# Servo motor with two air-released holding brakes

**Who needs it, and why**
- Builders of vertical machine axes buy it from drive dealers. The load must stay up when power or air fails, even if one brake has failed.
- Dealers also sell the motor bare and with one brake, from the same stock.

**Volume and cost**
- 300 units a year.
- Works cost at most €4,500.

**Performance**
- 16 kW from 400 V three-phase: 62 Nm continuous at 2,500 rpm, 276 Nm peak.
- Full duty in air of 40 °C, without a fan.
- Either brake alone holds 100 Nm at rest, with no play.
- Air of 5.5 to 6.9 bar releases the brakes; loss of air applies them.
- Position feedback to 0.03° or finer.

**Size and mass**
- At most 820 mm long, connectors included.
- At most 140 kg.

**What it must fit**
- The machine carries the unit horizontally by its output end: 250 mm pilot and 300 mm bolt circle as in IEC FF300, but with four M14 bolts.
- With the terminal box on top, that bolt pattern is turned 33° anticlockwise from the motor's own, seen from the output.
- Output shaft: 48 mm, 82 mm long, 14 mm key, and a 38 mm square on the last 26 mm for a hand wrench. It carries a 15 kg coupling.
- Bare motor: FF300 flange and a keyed 48 × 110 mm shaft.
- Power cable through an M50 × 1.5 gland. The drive reads 5 V incremental signals with index and commutation, through a 17-pin M23 connector.

**Environment and service**
- Factory floor with dust and coolant spray: IP65.
- A fitter must be able to change a brake without opening the motor.

---

## What the shaft and the flange carry

62 Nm at 262 rad/s is 16.2 kW. The whole shaft line must pass the 276 Nm peak: 16T/πd³ gives 12.7 MPa in a plain 48 mm shaft, so joints matter more than shaft diameter.

The machine holds the unit by its front face, so the motor's weight passes through both brakes. At the front brake's seam, 57.5 kg of motor about 0.38 m behind it and 28 kg of brake 0.12 m behind it make about 250 Nm.

## One straight line, brakes in front

| Choice | Option | Result |
|---|---|---|
| Torque | Smaller motor, 3:1 reducer | 7,500 rpm is 625 Hz with ten poles, which means more iron loss without a fan; the gears add play. Rejected |
| | **Direct drive** | 208 Hz, no gear play |
| Motor shape | Slim, 106 mm bore | For equal torque the stack is 120 × (70/53)² = 209 mm; the unit grows to 837 mm. Rejected |
| | **140 mm bore, 120 mm stack** | 748 mm overall |
| Brakes | Two behind the motor | The bare motor needs a second shaft end and a moved encoder. Rejected |
| | **Two like modules in front** | Each repeats the pilot, bolt circle and shaft, so one or two can be fitted |
| Friction faces | Disc gripped on both sides | It must slide on a spline, which has play. Rejected |
| | One flat face | 138 Nm at a friction of 0.4 and 60 mm radius needs 5.8 kN, all of it thrust on the bearing. Rejected |
| | **Wedge between two tapers** | No play; the bearing gets half of 9.1 kN |

## A motor that cools through its skin

At peak, the shear in the air gap is 276/(2π × 0.0695² × 0.12) = 76 kPa; at rated torque it is 17 kPa. Twelve wound teeth face ten poles. Cogging repeats every 6°, so the two halves of the rotor are staggered by 3°.

Four 1.4 mm wires in hand give 6.2 mm² of copper. At 2.1 Nm/A, rated current is 29.5 A, or 4.8 A/mm². Stator sheets are 0.35 mm thick to limit iron loss at 208 Hz. The winding should reach about 137 °C, an estimate still to be tested. Thermistors trip at 150 °C.

The stator is 0.3 mm larger than the bore of its aluminium housing, which goes on at 150 °C. At 100 °C about 0.1 mm of grip remains.

An iron housing and spacer would add about 25 kg to an estimated 116 kg and break the mass limit. Both are aluminium.

## A wedge that springs close and air opens

Ten springs push a slit facing between a taper on the rotor and one in the housing, both at 25°. Applied force is 10 × 906 N = 9.1 kN.

- **First slip:** each face takes N = 9.06/[2(sin 25° + 0.4 cos 25°)] = 5.8 kN. At 60 mm radius and a friction of 0.4 that holds 138 Nm, less a little seal drag.
- **Worn by 2 mm:** the springs give 7.8 kN and the brake about 119 Nm.
- **Release:** the wedge doesn't lock itself below a friction of tan 25° = 0.466. The ring piston has π/4 × (176² − 72²) = 20,260 mm², or 11.1 kN at 5.5 bar, against 9.7 kN of springs. Its 1 mm stroke, less 0.2 mm of play at the facing's lip, opens a radial gap of 0.37 mm at each taper.

A 6210 bearing in each brake takes the rotor's thrust and keeps it centred between the tapers. The 4.5 kN is over the 4 kN usually advised for a 6010 of the same bore, a quarter of its 16 kN static rating. A 6210 may take half of its 23.2 kN, or 11.6 kN.

## Joining modules that are turned by 33°

The brakes' corner holes miss the motor's by 33°. A 20 mm spacer therefore takes the motor's M16 bolts in one pattern and holds the first brake with four M8 screws in another. At 18 kN each and a friction of 0.12, those screws resist 4 × 18 × 0.12 × 92 = 795 Nm.

Each rotor has a slit hub, clamped on the shaft before it by a two-part collar. Two M10 screws at 30 kN give about 2 × 0.12 × 30 × 48 = 346 Nm. A key reaches them through plugged holes in the housing. The bare motor needs a keyway, so a half key fills it under the hub for balance.

Eight M5 screws close each brake. Air at 6.9 bar loads each with 1.75 kN and the overhung motor adds about 0.7 kN, against some 7 kN of preload.

## Pieces and processes at 300 units a year

The cost aim settles the brake housings. An input housing cut from solid starts as a 37 kg block and ends below 10 kg, so both housings are sand cast.

| Pieces | Material | Process, and what it asks |
|---|---|---|
| Motor housing | Aluminium 6063-T6 | Extruded, bored; one section throughout |
| Shields, spacer | Aluminium 6061-T6 | Milled from plate; shield spigots and seats in one set-up |
| Encoder cover, terminal box, lid | Aluminium A356 | Sand cast, machined; draft |
| Stator and rotor sheets | M270-35A, M400-50A | Stamped; over 170,000 a year repay dies |
| End insulators | PPS-GF40 | Moulded; flat back |
| Motor shaft; brake rotors | C45; 42CrMo4 | Turned, seats ground |
| Brake housings | Cast iron | Sand cast, milled; draft and fillets |
| Piston | Aluminium 6061-T6 | Turned |
| Pressure plate; push rods | C45; 11SMnPb30 | Turned |
| Collars; half keys | C45 | Milled |
| Facing | Phenolic brake compound | Hot pressed, tapers turned |
| Backing plate | S355 | Laser cut, faced |
| Springs | Spring steel | Coiled, ground, peened |
| Gaskets | Foam | Cut from sheet |
| Terminal block | Phenolic laminate | Milled |
| Balance rings; bearing retainer | Aluminium 6061-T6; S235 | Turned; laser cut |
| Encoder tether; encoder board | Spring steel 301; FR4 | Laser cut and folded; etched |

Bearings, magnets, winding wire, seals, encoder module, M23 socket and air fittings are bought.

## Power, signals and air

Three 10 mm² leads rise through the housing into the terminal box and end on M8 studs. An earth stud screws into the motor housing. The 4,096-line encoder gives 16,384 counts, or 0.022°. Its signals and the thermistor wires leave through the rear connector. Each brake has its own 1/8 NPT port. The first carries a quick-exhaust valve with a fitting for 8 mm tube; the second gets its valve with its hose.

## Assembly and brake changes

1. Wind the stator and drop it into the hot housing.
2. Build the rotor with its front bearing and shield, lower it in, and close the rear.
3. Fit the encoder, cover and terminal box.
4. Build each brake up from its output housing. The backing plate goes on last: its screws have 9 mm of thread engaged before the springs touch, so no press is needed.
5. Bolt on the spacer with the first brake and tighten its collar; repeat for the second.

To change a brake, lock off the drive, prop and uncouple the load, hang the motor and both brakes in slings, since only the flange bolts hold them up, unplug the holes, free both brakes with air, turn the shaft until the collar's screws meet the holes, and undo the collar, vent the air and undo the flange bolts. The first brake comes off with the spacer. The motor stays shut.

## Check against the brief

- **300 a year:** met by the processes chosen.
- **Cost, €4,500:** not costed. Sand castings, the extrusion and milled plate serve it, but quotes and assembly hours must be added up before release.
- **62 Nm continuous at 40 °C, 276 Nm peak:** to be tested.
- **100 Nm on either brake:** to be tested. A worn facing needs a friction a little over 0.3, or about 0.36 with springs 8% weak, and the compound must prove that.
- **No play when held:** met; clamps and wedge leave none up to the output key.
- **Release at 5.5 bar:** to be tested. It should take about 4.8 bar plus seal drag, but about 5.3 with springs 8% strong, which leaves little margin, so the spring drawing must still set a load tolerance.
- **Applied by loss of air:** met; ten springs close each brake.
- **Load kept up without power, or with one brake failed:** not shown yet. Each brake has its own springs and port, but the 24 V valves that feed them, in the drive cabinet and not in the model, must vent when unpowered, and each brake must pass its 100 Nm test.
- **Feedback:** met, 0.022°.
- **Length:** met, 748 of 820 mm over the terminal box's lid, which reaches 7 mm behind the signal socket. The cable's plug may reach 79 mm behind that socket.
- **Mass:** met on estimates of 116 to 126 kg; to be weighed.
- **Flanges, 33° turn, shafts, gland and connector:** met as drawn: 250 mm pilots, 300 mm bolt circles, 15 mm output holes for M14; a 48 × 82 mm output shaft with 14 mm key and 38 mm square, 26 mm long; a 48 × 110 mm motor shaft; M50 × 1.5; 17 pins.
- **15 kg coupling:** to be tested. Its 147 N acts 42 mm from the last bearing, which stands 123 mm from the one before and so carries 147 × (123 + 42)/123 = 197 N. With 4.5 kN of brake thrust, its static load is 0.6 × 0.2 + 0.5 × 4.5 = 2.4 kN, against a 6210's 23.2 kN.
- **IP65:** to be tested. Only the 6210's rubber seals close the output, so it needs a shaft seal unless the buyer's machine shields it.
- **Brake change:** met.

Trade-offs:
- At first slip, both brakes together hold no more than the motor's peak, so a stop must also cut the drive's torque.
- Four ball bearings share one clamped line and rely on pilots with 0.03 mm of play. The forces that misalignment and heat put on them are still to be worked out before release.
- The two M8 lifting eyes are for the bare motor. The full unit is slung round the motor body and a brake's waist. Hung from the eyes, it would tip output end down and pull the threads sideways, so the full unit has no eyes. A bare motor's eyes must come off before a brake is fitted, at the works or at a dealer's.

design.py (build123d, millimetres) builds the pieces and their assembly, and ends with product, the parts list, where each made piece names the folder of its shop programs. Its other words: bodies: what moves as one, the first standing still; joins: how the copies of a body hold; joints: a tree, each at 0 in the pose drawn; after: joints that move first; flexible: thin and springy; stops: copies that meet at the end of a range; springs: their two ends; cables: drawn only; order: each copy with the way it comes from, and how far; show: about six seconds of the product at work; stands: false if it is held, hung or bolted down; mounted: what a wall, door or bench holds; yearly: how many are made in a year; spec: the ratings, loads, sizes and flows of such a product; drives: what moves each axis; tools: tool points with their payload; tolerances: datums, sizes and fits that matter, by piece. Part 1 of 3:

FILE: design.py
"""Servo motor, frame 250, with two stacked spring-applied, air-released brakes on its shaft."""

import math

from build123d import *


# Round pieces are drawn along z: the motor's from its flange face to the rear, a brake's from its input face to its output.
AXIS_H = 168
BRAKE_TURN = 33  # the brakes stand turned against the motor
SHAFT_TURN = -135  # the output key, from straight up

# Metric fasteners: pitch, clearance hole, and a socket head's diameter, key and counterbore
PITCH = {2.5: 0.45, 3: 0.5, 4: 0.7, 5: 0.8, 6: 1, 8: 1.25, 10: 1.5, 14: 2, 16: 2}
CLEAR = {2.5: 2.7, 3: 3.4, 4: 4.5, 5: 5.5, 6: 6.6, 8: 9, 10: 11}
HEAD = {2.5: (4.5, 2), 3: (5.5, 2.5), 4: (7, 3), 5: (8.5, 4), 6: (10, 5), 8: (13, 6), 10: (16, 8), 14: (21, 12)}
WASHER = {6: (6.4, 12), 8: (8.4, 16)}
SINK = {4: 8, 5: 10, 6: 11, 8: 14, 10: 17}
RUN_OUT = 3  # pitches of drilled hole under a blind thread
LEAD = 1  # lead-in on pilots, bores and shaft ends
SPOT_DEPTH, CAST_R = 1.5, 2  # spot faces and inside corners of castings

# Standard faces: the motor's flange is IEC 60072 FF300; the brakes repeat its pilot and bolt circle, with holes for M14 through-bolts. Shafts are 48, with a DIN 6885 key
PILOT_D, PILOT_PLAY, BOLT_CIRCLE = 250, 0.01, 300  # j6
RECESS_D, RECESS = PILOT_D + 0.02, 9.1  # the female pilot, H7
SHAFT_D, KEY_W, KEY_H, KEYWAY_DEPTH = 48, 14, 9, 5.5
KEYWAY_W = KEY_W - 0.04  # P9
HALF_KEY_R = SHAFT_D / 2 - 0.1  # half keys fill the keyways under the brakes' hubs, for balance

# Motor housing
BODY, ARM, ARM_R, STEP_R = 249, 165, 4, 10
BODY_FRONT, BODY_REAR = 22, 303
EXTRUDED_BORE, REAR_BORE = 216, 220
TIE_AT, TIE_THREAD = (114, 72), 20
EYE_AT, EYE_THREAD = ((-110, 225), (110, 103)), 16  # for the bare motor; with its brakes it is slung round the body and a brake's waist
LEAD_HOLE_D, LEAD_HOLE_Z, GROMMET_D = 36, 245, 27  # the gasket's smaller hole keeps the leads off the metal

# Stator: 12 slots, 17 turns a tooth, four teeth a phase in series and in star, 2.1 N m/A
STATOR_D, STATOR_BORE = 224, 140
SHRINK = 0.3  # the housing goes on at 150 C, and at 100 C it still grips by 0.1
SHEET, SHEETS, STACK_FRONT = 0.5, 240, 70
STACK = SHEET * SHEETS
STACK_REAR = STACK_FRONT + STACK
STATOR_SHEET, STATOR_SHEETS = 0.35, 343  # thinner than the rotor's sheet, since the flux turns at 208 Hz and no fan cools the body
STATOR_L = STATOR_SHEET * STATOR_SHEETS
STATOR_FRONT, STATOR_MIDDLE = STACK_REAR - STATOR_L, STACK_REAR - STATOR_L / 2
SLOTS, TOOTH_W, SLOT_MOUTH, SHOE_TIP, TOOTH_FOOT, TOOTH_ROOT, SLOT_R = 12, 20, 6, 72.5, 74, 98, 0.5
# Four wires in hand fill 47% of a coil's section, and the winding needle's lane stays free between the coils
COIL_IN, COIL_OUT, NEEDLE_LANE = 75, 97.5, 5.5
INSULATOR_T, INSULATOR_D, GUIDE_T, GUIDE_R, GUIDES = 3, 214, 2.5, 0.7, ((72.3, 18, 8), (100.2, 36, 14))  # the end turns' guides: radius, width, height
PAPER_T, WEDGE_W, WEDGE_BACK, SEPARATOR_L, SEPARATOR_END = 0.4, 14, 75.4, 154, 100

# Motor rotor: 10 poles. Short magnets on a laminated core keep the eddy loss to some 50 W; the two halves are staggered by half a cogging period
POLES, ROWS, ROW_GAP, STAGGER = 10, 8, 0.2, 3
CORE_D, CORE_SEAT, CORE_SHRINK, CORE_HOLE_D, CORE_HOLE_R = 125, 66, 0.08, 16, 46
MAGNET_T, MAGNET_EDGE, MAGNET_ARC, BAND_T = 6, 4.5, 33, 0.5
BALANCE_D, BALANCE_T, BALANCE_HOLES, BALANCE_HOLE_D, BALANCE_HOLE_R = 134, 6, 20, 5, 60
BALANCE_BORE = 66.2  # bolted through the core, since hot aluminium would lose a press fit

# Motor bearings and seal (bore, outside, width)
FRONT_BEARING, FRONT_BEARING_Z = (55, 100, 21), 17  # 6211
REAR_BEARING, REAR_BEARING_Z = (45, 85, 19), 288  # 6209
SEAL, SEAL_Z = (50, 68, 8), 2
SEAT_GRIP, SEAT_FIT = 0.012, 0.02  # k5 on the shafts, with C3 bearings; sliding seats
CLIP_GROOVE, CLIP_T, CLIP_PLAY = 52, 2, 0.15  # DIN 471, 55
WAVE_H, WAVE_T, WAVES = 3, 0.9, 4
CORD, CORD_DEPTH, CORD_GROOVE = 2.5, 1.95, 3.3  # static O-rings

# Motor shaft
SHAFT_L, KEYWAY_L, END_THREAD, SHAFT_CENTRE = 110, 90, 36, 18
SHOULDER_D, COLLAR_D, COLLAR_L, WAIST_D, NECK_D, STUB_D = 64, 72, 10, 56, 30, 12
STUB_Z, STUB_END = 318, 337

# Shields and cover
FLANGE, FLANGE_CUT, FLANGE_R, FLANGE_HOLE = 256, 18, 6, 18.5
MOTOR_PILOT_H, SPIGOT_L, SPIGOT_BORE, SPIGOT_PLAY, COVER_PLAY = 4.5, 9, 206, 0.03, 0.18
FRONT_HUB_D, FRONT_WEB, RELIEF_D, RELIEF_Z, FRONT_MOUTH = 150, 12, 90, 11, 54
HUB_END = FRONT_BEARING_Z + FRONT_BEARING[2]
RETAINER_D, RETAINER_T, RETAINER_BORE, RETAINER_R, RETAINER_SEAT, TIE_SEAT = 142, 6, 90, 61, 10, 9
RETAINER_PILOT, HUB_RIM = RETAINER_D + 0.4, HUB_END + 2  # the hub's rim centres the retainer
SHIELD_REAR = 315
REAR_HUB_D, REAR_BOSS_D, REAR_WEB, REAR_MOUTH, SENSOR_HOLE_D, SENSOR_HOLE_AT = 120, 156, 307, 34, 6, (50, 45)
REAR_HUB_Z = REAR_BEARING_Z - 2
WAVE_Z = REAR_BEARING_Z + REAR_BEARING[2]
RING_D, RING_BORE, RING_END = 116, 76, 330
COVER_D, COVER_END, COVER_R, COVER_WALL, COVER_FLOOR, DRAFT = 126, 371, 6, 6.5, 8, 1.5
COVER_FLANGE, COVER_FLANGE_T, COVER_SCREW_R, COVER_THREAD = 152, 7, 70, 12
SOCKET_UP, SOCKET_HOLE, SOCKET_SCREWS, SOCKET_THREAD = 36, 20, 19.8, 5  # M23 flange receptacle
SOCKET_GASKET_T, SOCKET_Z = 1, COVER_END + 0.8

# Encoder
ENCODER_D, ENCODER_L, ENCODER_Z, ENCODER_HUB, HUB_CAP = 58, 21, 323.5, 20, 342
# The tether is a gimbal: a flat ring with two legs to the encoder and two to the shield. It gives some 60 N/mm across the shaft and 15 along it, and is stiff in twist
TETHER_T, TETHER_BEND, TETHER_D, TETHER_BORE, TETHER_Z, LEG_W = 0.3, 1.2, 58, 46, 318, 20
PAD_Y, PAD_Z, PAD_H, LEG_X, FOOT_END, FOOT_SCREW_X, TETHER_PITCH, TETHER_THREAD = 31, 332, 7, 35, 48, 43, 10, 8
POST_H, POST_R, BOARD_D, BOARD_T, BOARD_BORE = 3.5, 24, 58, 1.6, 9
BOARD_Z = ENCODER_Z + ENCODER_L + POST_H
BOARD_PLUGS = {"J1": (0, -19), "J2": (0, 13), "J3": (17, 14)}

# Terminal box, drawn from the foot of its front wall: x to the rear, z up
BOX_X = 202
GASKET_T, GASKET_GAP, LAND_D, LAND_PLAY = 2, 1.25, 9.5, 0.5  # the lid is screwed down on three lands, which limit its gasket's squeeze
NECK_GASKET_T, WASHER_T, SERRATED_T = 2.5, 1.6, 0.7  # the box is screwed down on steel washers, which lie in the neck gasket and limit its squeeze
BOX_Z = BODY / 2 + WASHER_T
RIM_H, RIM_SLOPE, RIM_L, RIM_W, RIM_R = 99, 10, 186, 160, 20
FLOOR_Z, FLOOR_L, FLOOR_W, FLOOR_R, FLOOR_EDGE = 8, 166, 150, 18, 6
BOX_WALL, FRONT_WALL, NECK_FLOOR = 5, 9, 6
NECK_X, NECK_L, NECK_W, NECK_R, NECK_DRAFT = 52, 94, 120, 18, 12
LUG_H, LUG_R, LID_SCREWS = 16, 7, ((7, 85), (7, -85), (190, 0))
ENTRY_D, ENTRY_PITCH, ENTRY_Z, ENTRY_FACE, ENTRY_RISE = 50, 1.5, 55, 57, 1  # M50 x 1.5 for a cable gland, which seals on the raised face
BOX_SCREWS = [(NECK_X + x, y) for x in (-29, 29) for y in (-41, 41)]
BOX_THREAD, BOX_SPOT = 15, 14
BOSS_D, BOSS_TOP, BOSS_THREAD = 14, 27, 11
EARTH_AT, EARTH_BOSS_D, EARTH_L, EARTH_IN = (NECK_X, -38), 18, 65, 12  # the earth stud is screwed into the motor's housing
BLOCK_X, BLOCK, BLOCK_SCREW, STUD_PITCH, STUD_POCKET = 124, (34, 110, 18), 46, 26, 7
LID_T, LID_LIP, LID_WALL = 5, 2.5, 4
DOME_FRONT, DOME_L, DOME_W, DOME_R, DOME_LOW, DOME_EDGE = 8, 173, 145, 18, 7, 3
DOME_SIDE_LEAN, DOME_REAR_LEAN = 23, 31
RIM = Plane((0, 0, RIM_H), x_dir=(1, 0, 0)).rotated((0, RIM_SLOPE, 0))

# Spacer
SPACER, SPACER_CUT, SPACER_T = 260, 26, 20
SPACER_RECESS, SPACER_PILOT_H, SPACER_BORE = 5, RECESS, 150
ADAPTER_R, ADAPTER_TURN, ADAPTER_SEAT, ADAPTER_THREAD = 92, 22.5, 17, 16  # the turned brake's corner holes miss the spacer's, so four screws join the two

# Brake housings
BRAKE_L, BRAKE_SQUARE, BRAKE_CUT, BRAKE_FLANGE_T, BRAKE_HOLE = 123.3, 262.9, 26, 23, 15
SEAM, WAIST, INPUT_FILLET, OUTPUT_FILLET, WAIST_DRAFT = 57, 196, 12, 18, 1
BRAKE_PILOT_H, FLANGE_EDGE = 5, 1
HEAD_SPOT, NUT_SPOT = 22, 25
ACCESS_X, ACCESS_Z, ACCESS_D, ACCESS_PITCH, ACCESS_SPOT, ACCESS_SEAT, PLUG_L = 35, 29, 20, 1.5, 22, 87, 8
PORT_Z, PORT_D, PORT_DRILL, PORT_PITCH, PORT_THREAD, PORT_DEPTH = 112, 10.2, 8.7, 0.94, 9, 12  # 1/8 NPT
SPRING_ROOM, SPIGOT_END = 167, 74
CHAMBER_D, CHAMBER_BORE, CHAMBER_FLOOR, NOSE_BORE, AIRWAY_D, AIRWAY_R = 176, 72, 97, 64, 5, 74  # 20,260 mm2, 11.1 kN at 5.5 bar
CHAMBER_R = (CHAMBER_D + CHAMBER_BORE) / 4
CASE_SCREWS, CASE_SCREW_R, CASE_SEAT, CASE_THREAD = 8, 93, 21, 16
BRAKE_BEARING, BRAKE_BEARING_Z = (50, 90, 20), 101  # 6210
ROTOR_CLIP_GROOVE, BORE_CLIP_GROOVE, BORE_CLIP_T = 47, 93.5, 3  # DIN 471, 50 and DIN 472, 90
DOWEL_D, DOWEL_L, DOWEL_IN, DOWEL_FIT = 5, 16, 10, 0.02  # m6 dowels: their seats are so much under size in steel, and H7 in the brittle iron

# Brake mechanism. Ten springs press the facing into the wedge with 9.1 kN. At a friction of 0.4, less the drag of both tapers and of the seals, it first slips at 134 N m,
# and holds 250 once bedded in (175 at a friction of 0.28). The wedge doesn't lock itself under a friction of 0.46.
CONE_FRONT, FACING_END, WEAR, CONE_R, CONE_ANGLE, WEDGE_T, STROKE = 60, 70, 2, 60, 25, 7.5, 1
CONE_END = FACING_END + WEAR
PISTON_BACK, PISTON_END = SPIGOT_END + STROKE, 94
PISTON_PLAY, PISTON_HOT_PLAY = 0.2, 0.4  # guided by its bore; its rim has room to grow
PISTON_CORD, PISTON_DEPTH, PISTON_GROOVE, PISTON_SEAL_Z = 3.5, 3.05, 4.3, 86
RODS, ROD_R, ROD_D, ROD_L, ROD_SINK, ROD_THREAD, ROD_SCREW_SEAT = 6, 77, 12, 20, 2, 11, 46
PRESSURE_D, PRESSURE_BORE, PRESSURE_BACK, PRESSURE_RIM = 166, 102, 42, PISTON_BACK + ROD_SINK - ROD_L
# The slit facing floats in the pressure plate, so it can shrink down the fixed taper as it wears: 0.93 in radius, 5.9 at the slit. The rods' ends draw it back by its lip
FACING_BACK, LIP_D, LIP_PLAY, FACING_SLIT, PIN_R, PIN_SLOT, PIN_TRAVEL = 53, 147.5, 0.2, 8, 63.5, 5.3, 1.2
# Springs stand on twelve even places, less two opposite ones that are the lanes for the collar's key
SPRING_PLACES, SPRING_R, LANE, POCKET_D = 12, 67, 60, 27
SPRING_D, SPRING_WIRE, SPRING_COILS, SPRING_FREE, SPRING_L = 26, 4.2, 5, 49.8, 35
# The backing plate goes on last. Its screws are 9 mm in before the springs touch, so they close and open the brake without a press
PLATE_D, PLATE_T, PLATE_BORE, PLATE_PLAY, PLATE_SCREWS, PLATE_SCREW_R, PLATE_TURN, PLATE_THREAD = 200, 6, 80, 1, 8, 91, 34, 26
PLATE_T_BAND = 0.02  # the spacer is screwed down on the plate and on the floor round it, so the plate is faced to lie flush
SPRING_Z = RECESS + PLATE_T
SUNK_HEAD, SUNK_BELOW = 13.44, 0.2  # ISO 10642, M6
HUB_Z, HUB_D, HUB_NECK, HUB_SLIT_END, HUB_BORE_DEPTH, CLAMP_PLAY, SLIT = 15, 56, 60, 54, 91.6, 0.03, 2
# Two like halves with a screw each make a balanced collar, and a groove in the hub keeps it under the key holes
CLAMP_D, CLAMP_W, CLAMP_SEAT, CLAMP_THREAD, CLAMP_GROOVE = 100, 22, 12, 18, 22.2
OUTPUT_L, SQUARE, SQUARE_L = 82, 38, 26
TIP = BRAKE_L + OUTPUT_L
OUTPUT_KEY_L, OUTPUT_KEY_Z = 40, 153


def tan(degrees):
    return math.tan(math.radians(degrees))


def polar(r, degrees):
    return r * math.cos(math.radians(degrees)), r * math.sin(math.radians(degrees))


def circle_of(r, count, start=0):
    return [polar(r, start + 360 * k / count) for k in range(count)]


def broken(points):
    """The corners of a profile; (r, z, c) has its corner chamfered by c."""
    corners = []
    for before, point, after in zip([points[-1], *points], points, [*points[1:], points[0]]):
        for other in (before, after) if len(point) > 2 else ():
            share = point[2] / math.dist(point[:2], other[:2])
            corners.append(tuple(a + (b - a) * share for a, b in zip(point[:2], other)))
        corners += [point] * (len(point) == 2)
    return corners


def outline(points, radii=None, plane=Plane.XY):
    """A closed sketch through points; radii rounds corners, as {corner: radius}."""
    corners = broken(points)
    clockwise = sum((b[0] - a[0]) * (b[1] + a[1]) for a, b in zip(corners, [*corners[1:], corners[0]])) > 0
    with BuildSketch(plane) as sketch:
        Polygon(*corners[::-1 if clockwise else 1], align=None)
        for corner, radius in (radii or {}).items():
            fillet(sketch.vertices().sort_by_distance((*corner, 0))[0], radius)
    return sketch.sketch


def section(points, radii=None):
    """Half of a round piece, (r, z), to revolve about z."""
    return outline(points, radii, Plane.XZ)


def ring(bore, outside, z0, z1):
    return section([(bore / 2, z0), (outside / 2, z0), (outside / 2, z1), (bore / 2, z1)])


def hole(*steps):
    """A stepped hole down from the origin: (diameter, depth), widest first."""
    points, top = [(0, 0)], 0
    for d, depth in steps:
        points += [(d / 2, -top), (d / 2, -depth)]
        top = depth
    with BuildPart() as part:
        revolve(section([*points, (0, -top)]))
    return part.part


def tapped(d, depth):
    return hole((d, depth), (d - PITCH[d], depth + RUN_OUT * PITCH[d]))


def countersunk(mouth, d, depth):
    with BuildPart() as part:
        revolve(section([(0, 0), (mouth / 2, 0), (d / 2, (d - mouth) / 2), (d / 2, -depth), (0, -depth)]))
    return part.part


def from_front(z, points):
    """Places for holes that are drilled toward +z."""
    return [Location((x, y, z), (180, 0, 0)) for x, y in points]


def from_rear(z, points):
    return [Location((x, y, z)) for x, y in points]


def quarters(points):
    """Points of the first quarter, repeated all round."""
    return list(points) + [(-y, x) for x, y in points] + [(-x, -y) for x, y in points] + [(y, -x) for x, y in points]


def flange_outline(square, cut, radius=0, z=0):
    corners = quarters([(square / 2, square / 2 - cut), (square / 2 - cut, square / 2)])
    return outline(corners, {c: radius for c in corners} if radius else None, Plane.XY.offset(z))


BODY_CORNERS = dict(zip(quarters([(BODY / 2, ARM / 2), (ARM / 2, ARM / 2), (ARM / 2, BODY / 2)]), [ARM_R, STEP_R, ARM_R] * 4))
TIES = quarters([TIE_AT, TIE_AT[::-1]])
BOLTS = circle_of(BOLT_CIRCLE / 2, 4, 45)
RETAINER_SCREWS = circle_of(RETAINER_R, 4, 45)
CORE_HOLES, CORE_BOLTS = circle_of(CORE_HOLE_R, POLES), circle_of(CORE_HOLE_R, POLES // 2, 180 / POLES)
COVER_SCREWS, JACKING_HOLES = circle_of(COVER_SCREW_R, 4, 45), circle_of(COVER_SCREW_R, 2)  # two of the cover's screws jack it off its O-ring
TETHER_SCREWS = [(x, y) for x in (-FOOT_SCREW_X, FOOT_SCREW_X) for y in (-TETHER_PITCH / 2, TETHER_PITCH / 2)]
PAD_SCREWS = [Rot(Z=turn) * Location((x, PAD_Y, PAD_Z), (-90, 0, 0)) for turn in (0, 180) for x in (-TETHER_PITCH / 2, TETHER_PITCH / 2)]
POSTS = circle_of(POST_R, 3, 90)
SOCKET_HOLES = [(x, SOCKET_UP + y) for x, y in quarters([(SOCKET_SCREWS / 2, SOCKET_SCREWS / 2)])]
BLOCK_SCREWS = [(BLOCK_X, y) for y in (-BLOCK_SCREW, BLOCK_SCREW)]
STUDS = [(0, k * STUD_PITCH) for k in (-1, 0, 1)]
ADAPTER_HOLES = circle_of(ADAPTER_R, 4, ADAPTER_TURN)
SPACER_HOLES = circle_of(ADAPTER_R, 4, ADAPTER_TURN + BRAKE_TURN)
CASE_HOLES = circle_of(CASE_SCREW_R, CASE_SCREWS)
SPRING_SEATS = [seat for k, seat in enumerate(circle_of(SPRING_R, SPRING_PLACES, LANE)) if k % (SPRING_PLACES // 2)]
SPRINGS = len(SPRING_SEATS)
ROD_HOLES = circle_of(ROD_R, RODS, LANE + 180 / SPRING_PLACES)
PLATE_HOLES = circle_of(PLATE_SCREW_R, PLATE_SCREWS, PLATE_TURN)
PLATE_PASSES = circle_of(ADAPTER_R, PLATE_SCREWS, ADAPTER_TURN)  # the spacer's screws pass whichever way the plate lies
PISTON_DOWEL, SEAM_DOWEL, FACING_PIN, AIRWAY_AT = (-CHAMBER_R, 0), polar(CASE_SCREW_R, 180 - 180 / CASE_SCREWS), polar(PIN_R, LANE), (AIRWAY_R, 0)
ACCESS = [Rot(Z=turn) * Location((ACCESS_X, 0, ACCESS_Z), (-90, 0, 0)) for turn in (0, 180)]


def body_outline(z):
    return outline(list(BODY_CORNERS), BODY_CORNERS, Plane.XY.offset(z))


def seal_groove(d, z):
    """The corners of an O-ring's groove about z in a spigot of diameter d, toward +z."""
    r, z0, z1 = d / 2, z - CORD_GROOVE / 2, z + CORD_GROOVE / 2
    return [(r, z0), (r - CORD_DEPTH, z0), (r - CORD_DEPTH, z1), (r, z1)]


# ---------------------------------------------------------------- motor

FRONT_CORD_Z, REAR_CORD_Z, COVER_CORD_Z = BODY_FRONT + 4, BODY_REAR - 4, SHIELD_REAR + 3.5
SEAT_CORD_Z = REAR_BEARING_Z + REAR_BEARING[2] / 2  # an O-ring keeps the sliding bearing centred and from creeping in its hot seat
HOUSING_BORE = [(STATOR_D / 2 + LEAD, BODY_FRONT), (STATOR_D / 2, BODY_FRONT + LEAD), (STATOR_D / 2, STACK_REAR), (REAR_BORE / 2, STACK_REAR),
                (REAR_BORE / 2, BODY_REAR - LEAD), (REAR_BORE / 2 + LEAD, BODY_REAR)]


def make_motor_housing():
    with BuildPart() as part:
        extrude(body_outline(BODY_FRONT), BODY_REAR - BODY_FRONT)
        revolve(section([(0, BODY_FRONT), *HOUSING_BORE, (0, BODY_REAR)]), mode=Mode.SUBTRACT)
        with Locations(*from_front(BODY_FRONT, TIES), *from_rear(BODY_REAR, TIES)):
            add(tapped(8, TIE_THREAD), mode=Mode.SUBTRACT)
        with Locations(*[Location((x, ARM / 2, z), (-90, 0, 0)) for x, z in EYE_AT]):
            add(tapped(8, EYE_THREAD), mode=Mode.SUBTRACT)
        with Locations(*[Location((y, BODY / 2, BOX_X + x), (-90, 0, 0)) for x, y in BOX_SCREWS]):
            add(tapped(6, BOX_THREAD), mode=Mode.SUBTRACT)
        with Locations(Location((0, BODY / 2, LEAD_HOLE_Z), (-90, 0, 0))):
            add(hole((LEAD_HOLE_D, BODY / 4)), mode=Mode.SUBTRACT)
        with Locations(Location((EARTH_AT[1], BODY / 2, BOX_X + EARTH_AT[0]), (-90, 0, 0))):
            add(tapped(8, EARTH_IN + 2), mode=Mode.SUBTRACT)
    return part.part


def make_front_shield():
    spigot, seat = (STATOR_D - SPIGOT_PLAY) / 2, FRONT_BEARING[1] / 2
    with BuildPart() as part:
        extrude(flange_outline(FLANGE, FLANGE_CUT, FLANGE_R), BODY_FRONT)
        revolve(section([(0, -MOTOR_PILOT_H), ((PILOT_D - PILOT_PLAY) / 2, -MOTOR_PILOT_H, LEAD), ((PILOT_D - PILOT_PLAY) / 2, 0), (0, 0)]))
        revolve(section([(0, BODY_FRONT), (spigot, BODY_FRONT), *seal_groove(2 * spigot, FRONT_CORD_Z), (spigot, BODY_FRONT + SPIGOT_L, LEAD), (0, BODY_FRONT + SPIGOT_L)]))
        revolve(ring(FRONT_HUB_D, SPIGOT_BORE, FRONT_WEB, HUB_END), mode=Mode.SUBTRACT)
        revolve(ring(0, FRONT_HUB_D, FRONT_WEB, HUB_RIM))
        revolve(section([(0, HUB_END), (RETAINER_PILOT / 2, HUB_END), (RETAINER_PILOT / 2, HUB_RIM - LEAD), (RETAINER_PILOT / 2 + LEAD, HUB_RIM), (0, HUB_RIM)]), mode=Mode.SUBTRACT)
        revolve(section([(0, -MOTOR_PILOT_H), (FRONT_MOUTH / 2, -MOTOR_PILOT_H), (FRONT_MOUTH / 2, SEAL_Z), (SEAL[1] / 2, SEAL_Z), (SEAL[1] / 2, RELIEF_Z, LEAD / 2),
                         (RELIEF_D / 2, RELIEF_Z), (RELIEF_D / 2, FRONT_BEARING_Z), (seat, FRONT_BEARING_Z), (seat, HUB_END - LEAD), (seat + LEAD, HUB_END), (0, HUB_END)]), mode=Mode.SUBTRACT)
        with Locations(*from_front(0, BOLTS)):
            add(hole((FLANGE_HOLE, BODY_FRONT)), mode=Mode.SUBTRACT)
        with Locations(*from_front(0, TIES)):
            add(hole((SINK[8], TIE_SEAT), (CLEAR[8], BODY_FRONT)), mode=Mode.SUBTRACT)
        with Locations(*from_front(-MOTOR_PILOT_H, RETAINER_SCREWS)):
            add(hole((SINK[6], MOTOR_PILOT_H + RETAINER_SEAT), (CLEAR[6], MOTOR_PILOT_H + HUB_END)), mode=Mode.SUBTRACT)
    return part.part


def make_rear_shield():
    spigot, nose, seat = (REAR_BORE - SPIGOT_PLAY) / 2, (RING_D - COVER_PLAY) / 2, (REAR_BEARING[1] + SEAT_FIT) / 2
    inner = BODY_REAR - SPIGOT_L
    with BuildPart() as part:
        extrude(body_outline(BODY_REAR), SHIELD_REAR - BODY_REAR)
        revolve(section([(0, inner), (spigot, inner, LEAD), *seal_groove(2 * spigot, REAR_CORD_Z), (spigot, BODY_REAR), (0, BODY_REAR)]))
        revolve(ring(REAR_BOSS_D, SPIGOT_BORE, inner, REAR_WEB), mode=Mode.SUBTRACT)
        revolve(ring(0, REAR_HUB_D, REAR_HUB_Z, inner))
        revolve(section([(RING_BORE / 2, SHIELD_REAR), (nose, SHIELD_REAR), *seal_groove(2 * nose, COVER_CORD_Z), (nose, RING_END, LEAD), (RING_BORE / 2, RING_END)]))
        revolve(section([(0, REAR_HUB_Z), (seat + LEAD, REAR_HUB_Z), (seat, REAR_HUB_Z + LEAD), (seat, WAVE_Z + WAVE_H), (REAR_MOUTH / 2, WAVE_Z + WAVE_H),
                         (REAR_MOUTH / 2, SHIELD_REAR), (0, SHIELD_REAR)]), mode=Mode.SUBTRACT)
        revolve(ring(0, REAR_BEARING[1] + 2 * CORD_DEPTH, SEAT_CORD_Z - CORD_GROOVE / 2, SEAT_CORD_Z + CORD_GROOVE / 2), mode=Mode.SUBTRACT)
        with Locations(*from_rear(SHIELD_REAR, TIES)):
            add(hole((CLEAR[8], SHIELD_REAR - BODY_REAR)), mode=Mode.SUBTRACT)
        with Locations(*from_rear(SHIELD_REAR, COVER_SCREWS)):
            add(tapped(5, COVER_THREAD), mode=Mode.SUBTRACT)
        with Locations(*from_rear(RING_END, TETHER_SCREWS)):
            add(tapped(3, TETHER_THREAD), mode=Mode.SUBTRACT)
        with Locations((*polar(*SENSOR_HOLE_AT), RING_END)):
            add(hole((SENSOR_HOLE_D, RING_END - REAR_HUB_Z)), mode=Mode.SUBTRACT)
    return part.part


COVER_SHOULDER = SHIELD_REAR + COVER_FLANGE_T
cover_radius = lambda z: COVER_D / 2 - (z - COVER_SHOULDER) * tan(DRAFT)


def cover_outside(face):
    root, crown = (COVER_D / 2, COVER_SHOULDER), (cover_radius(COVER_END), COVER_END)
    return section([(0, face), (COVER_FLANGE / 2 + (COVER_SHOULDER - face) * tan(DRAFT), face), (COVER_FLANGE / 2, COVER_SHOULDER), root, crown, (0, COVER_END)], {root: CAST_R, crown: COVER_R})


def cover_room(face):
    floor = COVER_END - COVER_FLOOR
    corner = (cover_radius(floor) - COVER_WALL, floor)
    return section([(0, face), (cover_radius(face) - COVER_WALL, face), corner, (0, floor)], {corner: 3})


COVER_REGISTER = [(RING_D / 2 + LEAD, SHIELD_REAR), (RING_D / 2, SHIELD_REAR + LEAD), (RING_D / 2, RING_END + 1)]


def make_encoder_cover():
    with BuildPart() as part:
        revolve(cover_outside(SHIELD_REAR))
        revolve(cover_room(SHIELD_REAR), mode=Mode.SUBTRACT)
        revolve(section([(0, SHIELD_REAR), *COVER_REGISTER, (0, RING_END + 1)]), mode=Mode.SUBTRACT)
        with Locations(*from_rear(COVER_END, COVER_SCREWS)):
            add(hole((SINK[5], COVER_END - COVER_SHOULDER + SPOT_DEPTH), (CLEAR[5], COVER_END - SHIELD_REAR)), mode=Mode.SUBTRACT)
        with Locations(*from_front(SHIELD_REAR, JACKING_HOLES)):
            add(hole((5, COVER_FLANGE_T + 1)), mode=Mode.SUBTRACT)
        with Locations((0, SOCKET_UP, COVER_END)):
            add(hole((SOCKET_HOLE, COVER_FLOOR + 1)), mode=Mode.SUBTRACT)
        with Locations(*from_rear(COVER_END, SOCKET_HOLES)):
            add(tapped(2.5, SOCKET_THREAD), mode=Mode.SUBTRACT)
    return part.part


def slot_corners():
    """One slot, on the x axis, from its mouth round to its mouth."""
    half = 180 / SLOTS
    on_tooth = lambda along: tuple(Vector(along, -TOOTH_W / 2).rotate(Axis.Z, half))[:2]
    side = [(STATOR_BORE / 2 - 2, SLOT_MOUTH / 2), (SHOE_TIP, SLOT_MOUTH / 2), on_tooth(TOOTH_FOOT), on_tooth(TOOTH_ROOT)]
    return [*[(x, -y) for x, y in side], (TOOTH_ROOT / math.cos(math.radians(half)), 0), *side[::-1]]


def slot_outline():
    return outline(slot_corners(), dict.fromkeys(slot_corners(), SLOT_R))


def stator_outline(d):
    with BuildSketch() as sketch:
        Circle(d / 2)
        Circle(STATOR_BORE / 2, mode=Mode.SUBTRACT)
        with PolarLocations(0, SLOTS, 180 / SLOTS):
            add(slot_outline(), mode=Mode.SUBTRACT)
    return sketch.sketch


def make_lamination():
    with BuildPart() as part:
        extrude(stator_outline(STATOR_D + SHRINK), STATOR_SHEET)
    return part.part


def make_end_insulator():
    with BuildPart() as part:
        extrude(stator_outline(INSULATOR_D), INSULATOR_T)
        for r, width, height in GUIDES:
            with BuildSketch(Plane.XY.offset(INSULATOR_T)):
                with PolarLocations(r, SLOTS):
                    Rectangle(GUIDE_T, width)
            extrude(amount=height, taper=1)
        face = part.faces().filter_by_position(Axis.Z, INSULATOR_T - 0.01, INSULATOR_T + 0.01)[0]
        fillet([edge for root in face.inner_wires().sort_by(SortBy.LENGTH)[:-1] for edge in root.edges()], GUIDE_R)
    return part.part


TOOTH_L, COIL_END = STATOR_L + 2 * INSULATOR_T, STACK_REAR + INSULATOR_T
coil_build = lambda r: r * tan(180 / SLOTS) - NEEDLE_LANE / 2 / math.cos(math.pi / SLOTS) - TOOTH_W / 2


def coil_outline(r):
    with BuildSketch(Plane.YZ.offset(r)) as sketch:
        RectangleRounded(TOOTH_W + 2 * coil_build(r), TOOTH_L + 2 * coil_build(r), coil_build(r))
    return sketch.sketch


def lined_slot():
    """The room inside a slot's liner."""
    with BuildSketch() as sketch:
        add(outline(slot_corners()[1:-1]))
        offset(amount=-PAPER_T, kind=Kind.INTERSECTION)
    return sketch.sketch


def make_slot_liner():
    """One sheet from shoe to shoe, which runs on through both end insulators."""
    with BuildPart() as part:
        with BuildSketch():
            add(slot_outline())
            add(lined_slot(), mode=Mode.SUBTRACT)
            Rectangle(2 * TOOTH_FOOT, SLOT_MOUTH + 2 * SLOT_R, mode=Mode.SUBTRACT)
        extrude(amount=TOOTH_L / 2, both=True)
    return part.part


def make_slot_wedge():
    with BuildPart() as part:
        with BuildSketch():
            add(lined_slot())
            Rectangle(2 * WEDGE_BACK, WEDGE_W, mode=Mode.INTERSECT)
        extrude(amount=TOOTH_L / 2, both=True)
    return part.part


def make_phase_separator():
    """Folded to a channel that lies on both coils, end turns and all."""
    with BuildPart() as part:
        with BuildSketch():
            with Locations((SEPARATOR_END, 0)):
                Rectangle(SEPARATOR_END - WEDGE_BACK, NEEDLE_LANE, align=(Align.MAX, Align.CENTER))
            Rectangle(2 * (SEPARATOR_END - PAPER_T), NEEDLE_LANE - 2 * PAPER_T, mode=Mode.SUBTRACT)
        extrude(amount=SEPARATOR_L / 2, both=True)
    return part.part


def make_coil():
    with BuildPart() as part:
        loft([coil_outline(COIL_IN), coil_outline(COIL_OUT)], ruled=True)
        with BuildSketch(Plane.YZ):
            Rectangle(TOOTH_W + 2 * PAPER_T, TOOTH_L)
        extrude(amount=TOOTH_ROOT, mode=Mode.SUBTRACT)
    return part.part


THERMISTOR_R, THERMISTOR = 79, (4, 8, 3)


def make_thermistor():
    with BuildPart() as part:
        Box(*THERMISTOR, align=(Align.CENTER, Align.CENTER, Align.MIN))
        fillet(part.edges().group_by(Axis.Z)[-1], 1)
    return part.part


SEAT_END = STACK_REAR + BALANCE_T
front_seat, core_seat, rear_seat = (FRONT_BEARING[0] + SEAT_GRIP) / 2, (CORE_SEAT + CORE_SHRINK) / 2, (REAR_BEARING[0] + SEAT_GRIP) / 2
SHAFT_FRONT = [(SHAFT_D / 2, -SHAFT_L, LEAD), (SHAFT_D / 2, 0), (SEAL[0] / 2, 0, 0.3), (SEAL[0] / 2, RELIEF_Z), (front_seat, RELIEF_Z, LEAD / 2), (front_seat, HUB_END),
               (SHOULDER_D / 2, HUB_END, LEAD / 2), (SHOULDER_D / 2, STACK_FRONT - BALANCE_T - 2), (core_seat, STACK_FRONT - BALANCE_T - 2, LEAD / 2), (core_seat, SEAT_END), (COLLAR_D / 2, SEAT_END, LEAD / 2)]
SHAFT_REAR = [(COLLAR_D / 2, SEAT_END + COLLAR_L, LEAD), (WAIST_D / 2, SEAT_END + COLLAR_L), (WAIST_D / 2, REAR_BEARING_Z, LEAD), (rear_seat, REAR_BEARING_Z), (rear_seat, WAVE_Z, LEAD),
              (NECK_D / 2, WAVE_Z), (NECK_D / 2, STUB_Z, LEAD), ((STUB_D - SEAT_FIT) / 2, STUB_Z), ((STUB_D - SEAT_FIT) / 2, STUB_END, LEAD / 2)]
SHAFT_PROFILE = [(0, -SHAFT_L), *SHAFT_FRONT, *SHAFT_REAR, (0, STUB_END)]
STUB_THREAD = 11


def keyway(length, z, width=KEYWAY_W):
    with BuildSketch(Plane.XZ.offset(KEYWAY_DEPTH - SHAFT_D / 2)) as sketch:
        with Locations((0, z)):
            SlotOverall(length - KEY_W + width, width, rotation=90)
    return sketch.sketch


def make_half_key(length):
    """Drawn in its keyway; its back is rounded to the shaft."""
    with BuildPart() as part:
        extrude(keyway(length, 0, KEY_W), -KEYWAY_DEPTH)
        Cylinder(HALF_KEY_R, 2 * length, rotation=(0, 0, -90), mode=Mode.INTERSECT)
    return part.part


def make_motor_shaft():
    with BuildPart() as part:
        revolve(section(SHAFT_PROFILE))
        revolve(ring(CLIP_GROOVE, SHOULDER_D, FRONT_BEARING_Z - CLIP_T - CLIP_PLAY, FRONT_BEARING_Z), mode=Mode.SUBTRACT)
        extrude(keyway(KEYWAY_L, -SHAFT_L / 2), -KEY_H, mode=Mode.SUBTRACT)
        with Locations(*from_front(-SHAFT_L, [(0, 0)])):
            add(tapped(16, END_THREAD), mode=Mode.SUBTRACT)
        revolve(section([(0, -SHAFT_L), (SHAFT_CENTRE / 2, -SHAFT_L), (0, SHAFT_CENTRE / 2 / tan(30) - SHAFT_L)]), mode=Mode.SUBTRACT)
        with Locations((0, 0, STUB_END)):
            add(tapped(4, STUB_THREAD), mode=Mode.SUBTRACT)
    return part.part


def make_rotor_lamination():
    with BuildPart() as part:
        with BuildSketch():
            Circle(CORE_D / 2)
            Circle(CORE_SEAT / 2, mode=Mode.SUBTRACT)
            with Locations(*CORE_HOLES):
                Circle(CORE_HOLE_D / 2, mode=Mode.SUBTRACT)
            with Locations(*CORE_BOLTS):
                Circle(CLEAR[6] / 2, mode=Mode.SUBTRACT)
        extrude(amount=SHEET)
    return part.part


def make_balance_ring():
    with BuildPart() as part:
        revolve(section([(BALANCE_BORE / 2, 0, LEAD / 2), (BALANCE_D / 2, 0), (BALANCE_D / 2, BALANCE_T), (BALANCE_BORE / 2, BALANCE_T)]))
        with Locations(*from_rear(BALANCE_T, circle_of(BALANCE_HOLE_R, BALANCE_HOLES))):
            add(hole((BALANCE_HOLE_D, BALANCE_T)), mode=Mode.SUBTRACT)
        with Locations(*from_rear(BALANCE_T, CORE_BOLTS)):
            add(hole((CLEAR[6], BALANCE_T)), mode=Mode.SUBTRACT)
    return part.part


def make_magnet():
    r, half = CORE_D / 2, MAGNET_ARC / 2
    with BuildPart() as part:
        with BuildSketch():
            with BuildLine():
                ThreePointArc(polar(r, -half), (r, 0), polar(r, half))
                Line(polar(r, half), polar(r + MAGNET_EDGE, half))
                ThreePointArc(polar(r + MAGNET_EDGE, half), (r + MAGNET_T, 0), polar(r + MAGNET_EDGE, -half))
                Line(polar(r + MAGNET_EDGE, -half), polar(r, -half))
            make_face()
        extrude(amount=(STACK / ROWS - ROW_GAP) / 2, both=True)
    return part.part


def make_tube(bore, outside, length):
    with BuildPart() as part:
        revolve(ring(bore, outside, 0, length))
    return part.part


def make_rotor_band():
    return make_tube(CORE_D + 2 * MAGNET_T, CORE_D + 2 * (MAGNET_T + BAND_T), STACK)


def make_bearing_retainer():
    with BuildPart() as part:
        revolve(ring(RETAINER_BORE, RETAINER_D, 0, RETAINER_T))
        with Locations(*from_rear(RETAINER_T, RETAINER_SCREWS)):
            add(hole((6, RETAINER_T)), mode=Mode.SUBTRACT)
    return part.part


def make_wave_spring():
    """Its waves are drawn a little into the bearing and the shield."""
    rise = (WAVE_H - WAVE_T + 0.3) / 2
    with BuildPart() as part:
        edges = [Edge.make_spline([(*polar(r, a), WAVE_H / 2 - WAVE_T / 2 + rise * math.cos(math.radians(WAVES * a))) for a in range(0, 360, 15)], periodic=True)
                 for r in (REAR_BEARING[1] / 2 - 6, REAR_BEARING[1] / 2 - 0.5)]
        add(Solid.extrude(Face.make_surface_from_curves(*edges), (0, 0, WAVE_T)))
    return part.part


def make_shaft_seal():
    bore, outside, width = SEAL[0] / 2, SEAL[1] / 2 + 0.1, SEAL[2]
    with BuildPart() as part:
        revolve(section([(outside, 0), (outside, width), (outside - 2, width), (outside - 2, 2), (bore + 3, 2), (bore + 3, width - 1), (bore + 1, width - 1),
                         (bore - 0.3, width - 2.5), (bore + 1, 2), (bore + 1, 0)]))
    return part.part


def tether_ring(x, y):
    """The flat ring, with its four tabs out to these distances."""
    with BuildSketch() as sketch:
        Circle(TETHER_D / 2)
        Rectangle(2 * x, LEG_W)
        Rectangle(LEG_W, 2 * y)
        fillet(sketch.vertices().filter_by(lambda v: abs(math.hypot(v.X, v.Y) - TETHER_D / 2) < 0.01 and min(abs(v.X), abs(v.Y)) > 1), 2)
        Circle(TETHER_BORE / 2, mode=Mode.SUBTRACT)
    return sketch.sketch


def make_tether():
    t, r, top, foot = TETHER_T, TETHER_BEND, PAD_Z + PAD_H / 2, RING_END + TETHER_T
    with BuildPart() as part:
        extrude(Pos(Z=TETHER_Z) * tether_ring(LEG_X - r, PAD_Y - r), t)
        for turn, at, head, bends in ((0, LEG_X, [(LEG_X + t, RING_END), (FOOT_END, RING_END), (FOOT_END, foot), (LEG_X, foot)], {(LEG_X + t, RING_END): r, (LEG_X, foot): r + t}),
                                      (90, PAD_Y, [(PAD_Y + t, top), (PAD_Y, top)], {})):
            outer, inner = (at + t, TETHER_Z), (at, TETHER_Z + t)
            leg = section([(at - r - t, TETHER_Z), outer, *head, inner, (at - r - t, TETHER_Z + t)], {outer: r + t, inner: r, **bends})
            for side in (0, 180):
                extrude(Rot(Z=turn + side) * leg, LEG_W / 2, both=True)
        with Locations(*from_rear(foot, TETHER_SCREWS), *[screw * Pos(Z=t) for screw in PAD_SCREWS]):
            add(hole((CLEAR[3], t)), mode=Mode.SUBTRACT)
    return part.part


def make_encoder_body():
    with BuildPart() as part:
        with Locations((0, 0, PAD_Z - ENCODER_Z)):
            Box(LEG_W, 2 * PAD_Y, PAD_H)
        revolve(section([(0, 0), (ENCODER_D / 2, 0, 1), (ENCODER_D / 2, ENCODER_L, 1), (0, ENCODER_L)]))
        revolve(ring(0, ENCODER_HUB + 0.1, 0, ENCODER_L), mode=Mode.SUBTRACT)
        with Locations(*from_rear(ENCODER_L, POSTS)):
            Cylinder(3, POST_H, align=(Align.CENTER, Align.CENTER, Align.MIN))
        with Locations(*from_rear(ENCODER_L + POST_H, POSTS)):
            add(hole((2.5, 7)), mode=Mode.SUBTRACT)
        with Locations(*[Pos(Z=-ENCODER_Z) * screw for screw in PAD_SCREWS]):
            add(hole((3, TETHER_THREAD)), mode=Mode.SUBTRACT)
    return part.part


def make_encoder_hub():
    length = HUB_CAP - STUB_Z
    with BuildPart() as part:
        revolve(section([(STUB_D / 2, 0, 0.5), (ENCODER_HUB / 2, 0), (ENCODER_HUB / 2, length), (CLEAR[4] / 2, length), (CLEAR[4] / 2, STUB_END - STUB_Z), (STUB_D / 2, STUB_END - STUB_Z)]))
    return part.part


def make_encoder_board():
    with BuildPart() as part:
        with BuildSketch():
            Circle(BOARD_D / 2)
            Circle(BOARD_BORE / 2, mode=Mode.SUBTRACT)
            with Locations(*POSTS):
                Circle(CLEAR[2.5] / 2, mode=Mode.SUBTRACT)
        extrude(amount=BOARD_T)
    return part.part


def socket_flange():
    with BuildSketch() as sketch:
        RectangleRounded(26, 26, 3)
        Circle(9.8, mode=Mode.SUBTRACT)
        with Locations(*[(x, y - SOCKET_UP) for x, y in SOCKET_HOLES]):
            Circle(CLEAR[2.5] / 2, mode=Mode.SUBTRACT)
    return sketch.sketch


def make_socket_gasket():
    with BuildPart() as part:
        extrude(socket_flange(), SOCKET_GASKET_T / 2, both=True)
    return part.part


def make_signal_socket():
    with BuildPart() as part:
        extrude(socket_flange(), 3)
        revolve(section([(0, -COVER_FLOOR), (9.8, -COVER_FLOOR, 0.5), (9.8, 0), (10.5, 0), (10.5, 10), (11.5, 10), (11.5, 20, 0.5), (9.5, 20), (9.5, 8), (0, 8)]))
        with Locations(*from_rear(8, circle_of(6.8, 11) + circle_of(3.2, 6))):
            Cylinder(0.5, 7, align=(Align.CENTER, Align.CENTER, Align.MIN))
        with Locations((0, 9.2, 13)):
            Box(2, 1.5, 10)
    return part.part


# ---------------------------------------------------------------- terminal box

def rounded(x0, x1, width, radius, plane):
    with BuildSketch(plane) as sketch:
        with Locations(((x0 + x1) / 2, 0)):
            RectangleRounded(x1 - x0, width, radius)
    return sketch.sketch


def lug_outlines(grow=0, plane=Plane.XY):
    """The three screw lugs on the box's rim."""
    (u, v), _, (rear, _) = LID_SCREWS
    r, side, lugs = LUG_R + grow, RIM_W / 2 + grow, []
    for way in (1, -1):
        tip, back = (u - r, way * (v + r)), (u + r - 2, way * (v + r))
        lugs.append(outline([(u - r, way * (side - RIM_R)), tip, back, (u + 3 * r, way * (side - 1)), (u + 3 * r, way * (side - RIM_R))], {tip: r - 0.5, back: r - 0.5}, plane))
    tip = (rear + r + 1, 0)
    return [*lugs, outline([(RIM_L - 6, -6 * r), tip, (RIM_L - 6, 6 * r)], {tip: 2 * r}, plane)]


def rim_outline(grow=0):
    with BuildSketch() as sketch:
        add(rounded(-grow, RIM_L + grow, RIM_W + 2 * grow, RIM_R + grow, Plane.XY))
        add(lug_outlines(grow))
    return sketch.sketch


def mouth_outline(plane):
    return rounded(FRONT_WALL, RIM_L - BOX_WALL - 1, RIM_W - 2 * BOX_WALL, RIM_R - BOX_WALL, plane)


def neck_outline(inset, z):
    return rounded(NECK_X - NECK_L / 2 + inset, NECK_X + NECK_L / 2 - inset, NECK_W - 2 * inset, NECK_R - inset, Plane.XY.offset(z))


def box_room(stock=0):
    with BuildPart() as part:
        loft([rounded(FRONT_WALL, FLOOR_L - BOX_WALL + 1, FLOOR_W - 2 * BOX_WALL, FLOOR_R - BOX_WALL, Plane.XY.offset(FLOOR_Z + BOX_WALL)), mouth_outline(RIM.offset(stock))], ruled=True)
        fillet(part.faces().sort_by(Axis.Z)[0].edges(), 3)
        extrude(neck_outline(BOX_WALL + 3, NECK_FLOOR), FLOOR_Z + 4, taper=-NECK_DRAFT)
        fillet(part.faces().sort_by(Axis.Z)[0].edges(), CAST_R)
        for places, d in ((BLOCK_SCREWS, BOSS_D), ([EARTH_AT], EARTH_BOSS_D)):
            with Locations(*places):
                Cone(d / 2 + BOSS_TOP * tan(NECK_DRAFT), d / 2 - stock * tan(NECK_DRAFT), BOSS_TOP + stock, align=(Align.CENTER, Align.CENTER, Align.MIN), mode=Mode.SUBTRACT)
    return part.part


def box_outside(stock=0):
    """With that stock for milling on the rim and the foot."""
    flare = stock * tan(RIM_SLOPE)
    with BuildPart() as part:
        loft([rounded(0, FLOOR_L, FLOOR_W, FLOOR_R, Plane.XY.offset(FLOOR_Z)), rounded(-flare, RIM_L + flare, RIM_W + 2 * flare, RIM_R, RIM.offset(stock))], ruled=True)
        fillet(part.faces().sort_by(Axis.Z)[0].edges(), FLOOR_EDGE)
        extrude(neck_outline(stock * tan(NECK_DRAFT), -stock), FLOOR_Z + 3 + stock, taper=-NECK_DRAFT)
        for lug in lug_outlines(plane=RIM.offset(stock)):
            extrude(lug, -LUG_H - stock, taper=2)
    return part.part

def make_terminal_box():
    with BuildPart() as part:
        add(box_outside())
        add(box_room(), mode=Mode.SUBTRACT)
        with Locations(Location((-ENTRY_RISE, 0, ENTRY_Z), (0, -90, 0))):
            Cylinder(ENTRY_FACE / 2, ENTRY_RISE + 1, align=(Align.CENTER, Align.CENTER, Align.MAX))
            add(countersunk(ENTRY_D + LEAD, ENTRY_D, FRONT_WALL + 3), mode=Mode.SUBTRACT)
        with Locations((LEAD_HOLE_Z - BOX_X, 0, FLOOR_Z)):
            add(hole((LEAD_HOLE_D, FLOOR_Z)), mode=Mode.SUBTRACT)
        with Locations(*from_rear(BOSS_TOP, BOX_SCREWS)):
            add(hole((BOX_SPOT, BOSS_TOP - NECK_FLOOR + SPOT_DEPTH), (CLEAR[6], BOSS_TOP)), mode=Mode.SUBTRACT)
        with Locations(*from_rear(BOSS_TOP, BLOCK_SCREWS)):
            add(tapped(6, BOSS_THREAD), mode=Mode.SUBTRACT)
        with Locations((*EARTH_AT, BOSS_TOP)):
            add(hole((CLEAR[8], BOSS_TOP)), mode=Mode.SUBTRACT)
        with Locations(*[RIM.location * Pos(at) for at in LID_SCREWS]):
            add(hole((6, LUG_H + 1)), mode=Mode.SUBTRACT)
    return part.part


def dome_outline(inset, z):
    side, rear = [inset + (z - LID_T) * tan(lean) for lean in (DOME_SIDE_LEAN, DOME_REAR_LEAN)]
    return rounded(DOME_FRONT + side, DOME_FRONT + DOME_L - rear, DOME_W - 2 * side, DOME_R - inset - (z - LID_T) / 8, Plane.XY.offset(z))


def dome(inset, base):
    """The lid's crown, or with an inset the room under it; its top lies level on the sloping rim."""
    with BuildPart() as part:
        loft([dome_outline(inset, z) for z in (base, 50)], ruled=True)
        top = Plane((DOME_FRONT, 0, DOME_LOW - inset), x_dir=(1, 0, 0)).rotated((0, -RIM_SLOPE, 0))
        split(bisect_by=top, keep=Keep.BOTTOM)
        fillet(part.faces().sort_by(Axis(top.origin, top.z_dir))[-1].edges(), DOME_EDGE)
    return part.part


def lid_outside(stock=0):
    with BuildPart() as part:
        extrude(Pos(Z=-stock) * rim_outline(LID_LIP), LID_T + stock, taper=DRAFT)
        add(dome(0, 1))
        fillet(part.faces().filter_by(Plane.XY).sort_by(Axis.Z)[-1].inner_wires()[0].edges(), CAST_R)
    return part.part


def make_lid():
    with BuildPart() as part:
        add(lid_outside())
        add(dome(LID_WALL, -3), mode=Mode.SUBTRACT)
        with Locations(*LID_SCREWS):
            Cylinder(LAND_D / 2, GASKET_GAP, align=(Align.CENTER, Align.CENTER, Align.MAX))
        with Locations(*from_rear(LID_T, LID_SCREWS)):
            add(hole((CLEAR[6], LID_T + GASKET_GAP)), mode=Mode.SUBTRACT)
    return part.part


def make_lid_gasket():
    with BuildPart() as part:
        with BuildSketch():
            add(rim_outline())
            add(mouth_outline(Plane.XY), mode=Mode.SUBTRACT)
            with Locations(*LID_SCREWS):
                Circle((LAND_D + LAND_PLAY) / 2, mode=Mode.SUBTRACT)
        extrude(amount=GASKET_T)
    return part.part


def make_neck_gasket():
    with BuildPart() as part:
        with BuildSketch():
            add(neck_outline(0, 0))
            with Locations((LEAD_HOLE_Z - BOX_X, 0)):
                Circle(GROMMET_D / 2, mode=Mode.SUBTRACT)
            for places, d in ((BOX_SCREWS, 6), ([EARTH_AT], 8)):
                with Locations(*places):
                    Circle(WASHER[d][1] / 2 + 0.25, mode=Mode.SUBTRACT)
        extrude(amount=NECK_GASKET_T)
    return part.part


STUD_SLOT, STUD_HOLE, BLOCK_R = (24, 13.2), 8.5, 4  # the slot holds an M8 hexagon head by its flats


def make_terminal_block():
    with BuildPart() as part:
        with BuildSketch():
            RectangleRounded(*BLOCK[:2], BLOCK_R)
            with Locations(*STUDS):
                Circle(STUD_HOLE / 2, mode=Mode.SUBTRACT)
            with Locations(*[(0, y) for _, y in BLOCK_SCREWS]):
                Circle(CLEAR[6] / 2, mode=Mode.SUBTRACT)
        extrude(amount=BLOCK[2])
        with BuildSketch():
            with Locations(*STUDS):
                SlotOverall(*STUD_SLOT)
        extrude(amount=STUD_POCKET, mode=Mode.SUBTRACT)
    return part.part


LUG_T, LUG_REACH = 1.5, 28


def make_cable_lug(stud):
    """A crimped ring lug for 10 mm2; its barrel points along -x."""
    with BuildPart() as part:
        with BuildSketch():
            Circle(stud)
            with Locations((-8, 0)):
                Rectangle(16, 7)
            Circle(stud / 2 + 0.2, mode=Mode.SUBTRACT)
        extrude(amount=LUG_T)
        with BuildSketch(Plane.YZ.offset(-LUG_REACH)):
            with Locations((0, 4)):
                Circle(4)
        extrude(amount=LUG_REACH - 14)
    return part.part


# ---------------------------------------------------------------- spacer and brakes

def make_spacer():
    """Drawn like a brake: z runs from the motor's flange face toward the output."""
    pilot, recess, end = (PILOT_D - PILOT_PLAY) / 2, RECESS_D / 2, SPACER_T + SPACER_PILOT_H
    with BuildPart() as part:
        extrude(flange_outline(SPACER, SPACER_CUT), SPACER_T)
        revolve(section([(0, SPACER_T), (pilot, SPACER_T), (pilot, end, LEAD), (0, end)]))
        revolve(section([(0, 0), (recess + LEAD, 0), (recess, LEAD), (recess, SPACER_RECESS), (SPACER_BORE / 2, SPACER_RECESS), (SPACER_BORE / 2, end), (0, end)]), mode=Mode.SUBTRACT)
        with Locations(*from_front(0, BOLTS)):
            add(hole((16, SPACER_T)), mode=Mode.SUBTRACT)
        with Locations(*from_front(0, SPACER_HOLES)):
            add(hole((SINK[8], ADAPTER_SEAT), (CLEAR[8], end)), mode=Mode.SUBTRACT)
    return part.part


def waist(flange_z, way, blend):
    """The cast waist from a flange's back to the seam, with its draft and the fillet at the flange; way is +1 or -1 along z."""
    root = (WAIST / 2 + abs(SEAM - flange_z) * tan(WAIST_DRAFT), flange_z)
    return section([(0, flange_z - way), (PILOT_D / 2, flange_z - way), (PILOT_D / 2, flange_z), root, (WAIST / 2, SEAM), (0, SEAM)], {root: blend})


OUTPUT_BACK, ACCESS_END, CONE_MIDDLE = BRAKE_L - BRAKE_FLANGE_T, 62, (CONE_FRONT + FACING_END) / 2
rotor_cone = lambda z: CONE_R + (z - CONE_MIDDLE) * tan(CONE_ANGLE)
housing_cone = lambda z: CONE_R + WEDGE_T - (z - CONE_MIDDLE) * tan(CONE_ANGLE)
DOWEL_ROOM = DOWEL_L - DOWEL_IN + 2
dowel_seat = lambda: hole((DOWEL_D, DOWEL_IN), (DOWEL_D - 0.2, DOWEL_IN + 1))


def make_input_housing():
    """It holds the springs and the fixed taper."""
    spigot, recess, pocket = (CHAMBER_D - SPIGOT_PLAY) / 2, RECESS_D / 2, (PLATE_D + PLATE_PLAY) / 2
    with BuildPart() as part:
        extrude(flange_outline(BRAKE_SQUARE, BRAKE_CUT), BRAKE_FLANGE_T)
        chamfer(part.faces().sort_by(Axis.Z)[0].edges(), FLANGE_EDGE)
        revolve(waist(BRAKE_FLANGE_T, 1, INPUT_FILLET))
        revolve(section([(0, SEAM), (spigot, SEAM), (spigot, SPIGOT_END, LEAD), (0, SPIGOT_END)]))
        revolve(section([(0, 0), (recess + LEAD, 0), (recess, LEAD), (recess, RECESS), (pocket, RECESS), (pocket, SPRING_Z), (SPRING_ROOM / 2, SPRING_Z, LEAD), (SPRING_ROOM / 2, CONE_FRONT),
                         (housing_cone(CONE_FRONT), CONE_FRONT), (housing_cone(CONE_END), CONE_END), (housing_cone(CONE_END), SPIGOT_END), (0, SPIGOT_END)]), mode=Mode.SUBTRACT)
        with Locations(*from_rear(BRAKE_FLANGE_T, BOLTS)):
            add(hole((NUT_SPOT, SPOT_DEPTH), (BRAKE_HOLE, BRAKE_FLANGE_T)), mode=Mode.SUBTRACT)
        with Locations(*from_front(SPRING_Z, CASE_HOLES)):
            add(hole((SINK[5], CASE_SEAT - SPRING_Z), (CLEAR[5], SEAM - SPRING_Z)), mode=Mode.SUBTRACT)
        with Locations(*from_front(SPRING_Z, ADAPTER_HOLES)):
            add(tapped(8, ADAPTER_THREAD), mode=Mode.SUBTRACT)
        with Locations(*from_front(SPRING_Z, PLATE_HOLES)):
            add(tapped(6, PLATE_THREAD), mode=Mode.SUBTRACT)
        with Locations(*from_rear(SPIGOT_END, ROD_HOLES)):
            add(hole((ROD_D + 0.5, SPIGOT_END - CONE_FRONT)), mode=Mode.SUBTRACT)
        with Locations((*SEAM_DOWEL, SEAM)):
            add(hole((DOWEL_D + 0.2, DOWEL_ROOM)), mode=Mode.SUBTRACT)
        with Locations(*[side * Pos(Z=BRAKE_SQUARE / 2) for side in ACCESS]):
            add(hole((ACCESS_SPOT, BRAKE_SQUARE / 2 - ACCESS_SEAT), (ACCESS_D, BRAKE_SQUARE / 2 - ACCESS_END)), mode=Mode.SUBTRACT)
    return part.part


BEARING_END, OUTPUT_END = BRAKE_BEARING_Z + BRAKE_BEARING[2], BRAKE_L + BRAKE_PILOT_H
AIRWAY_END = PORT_Z + 4
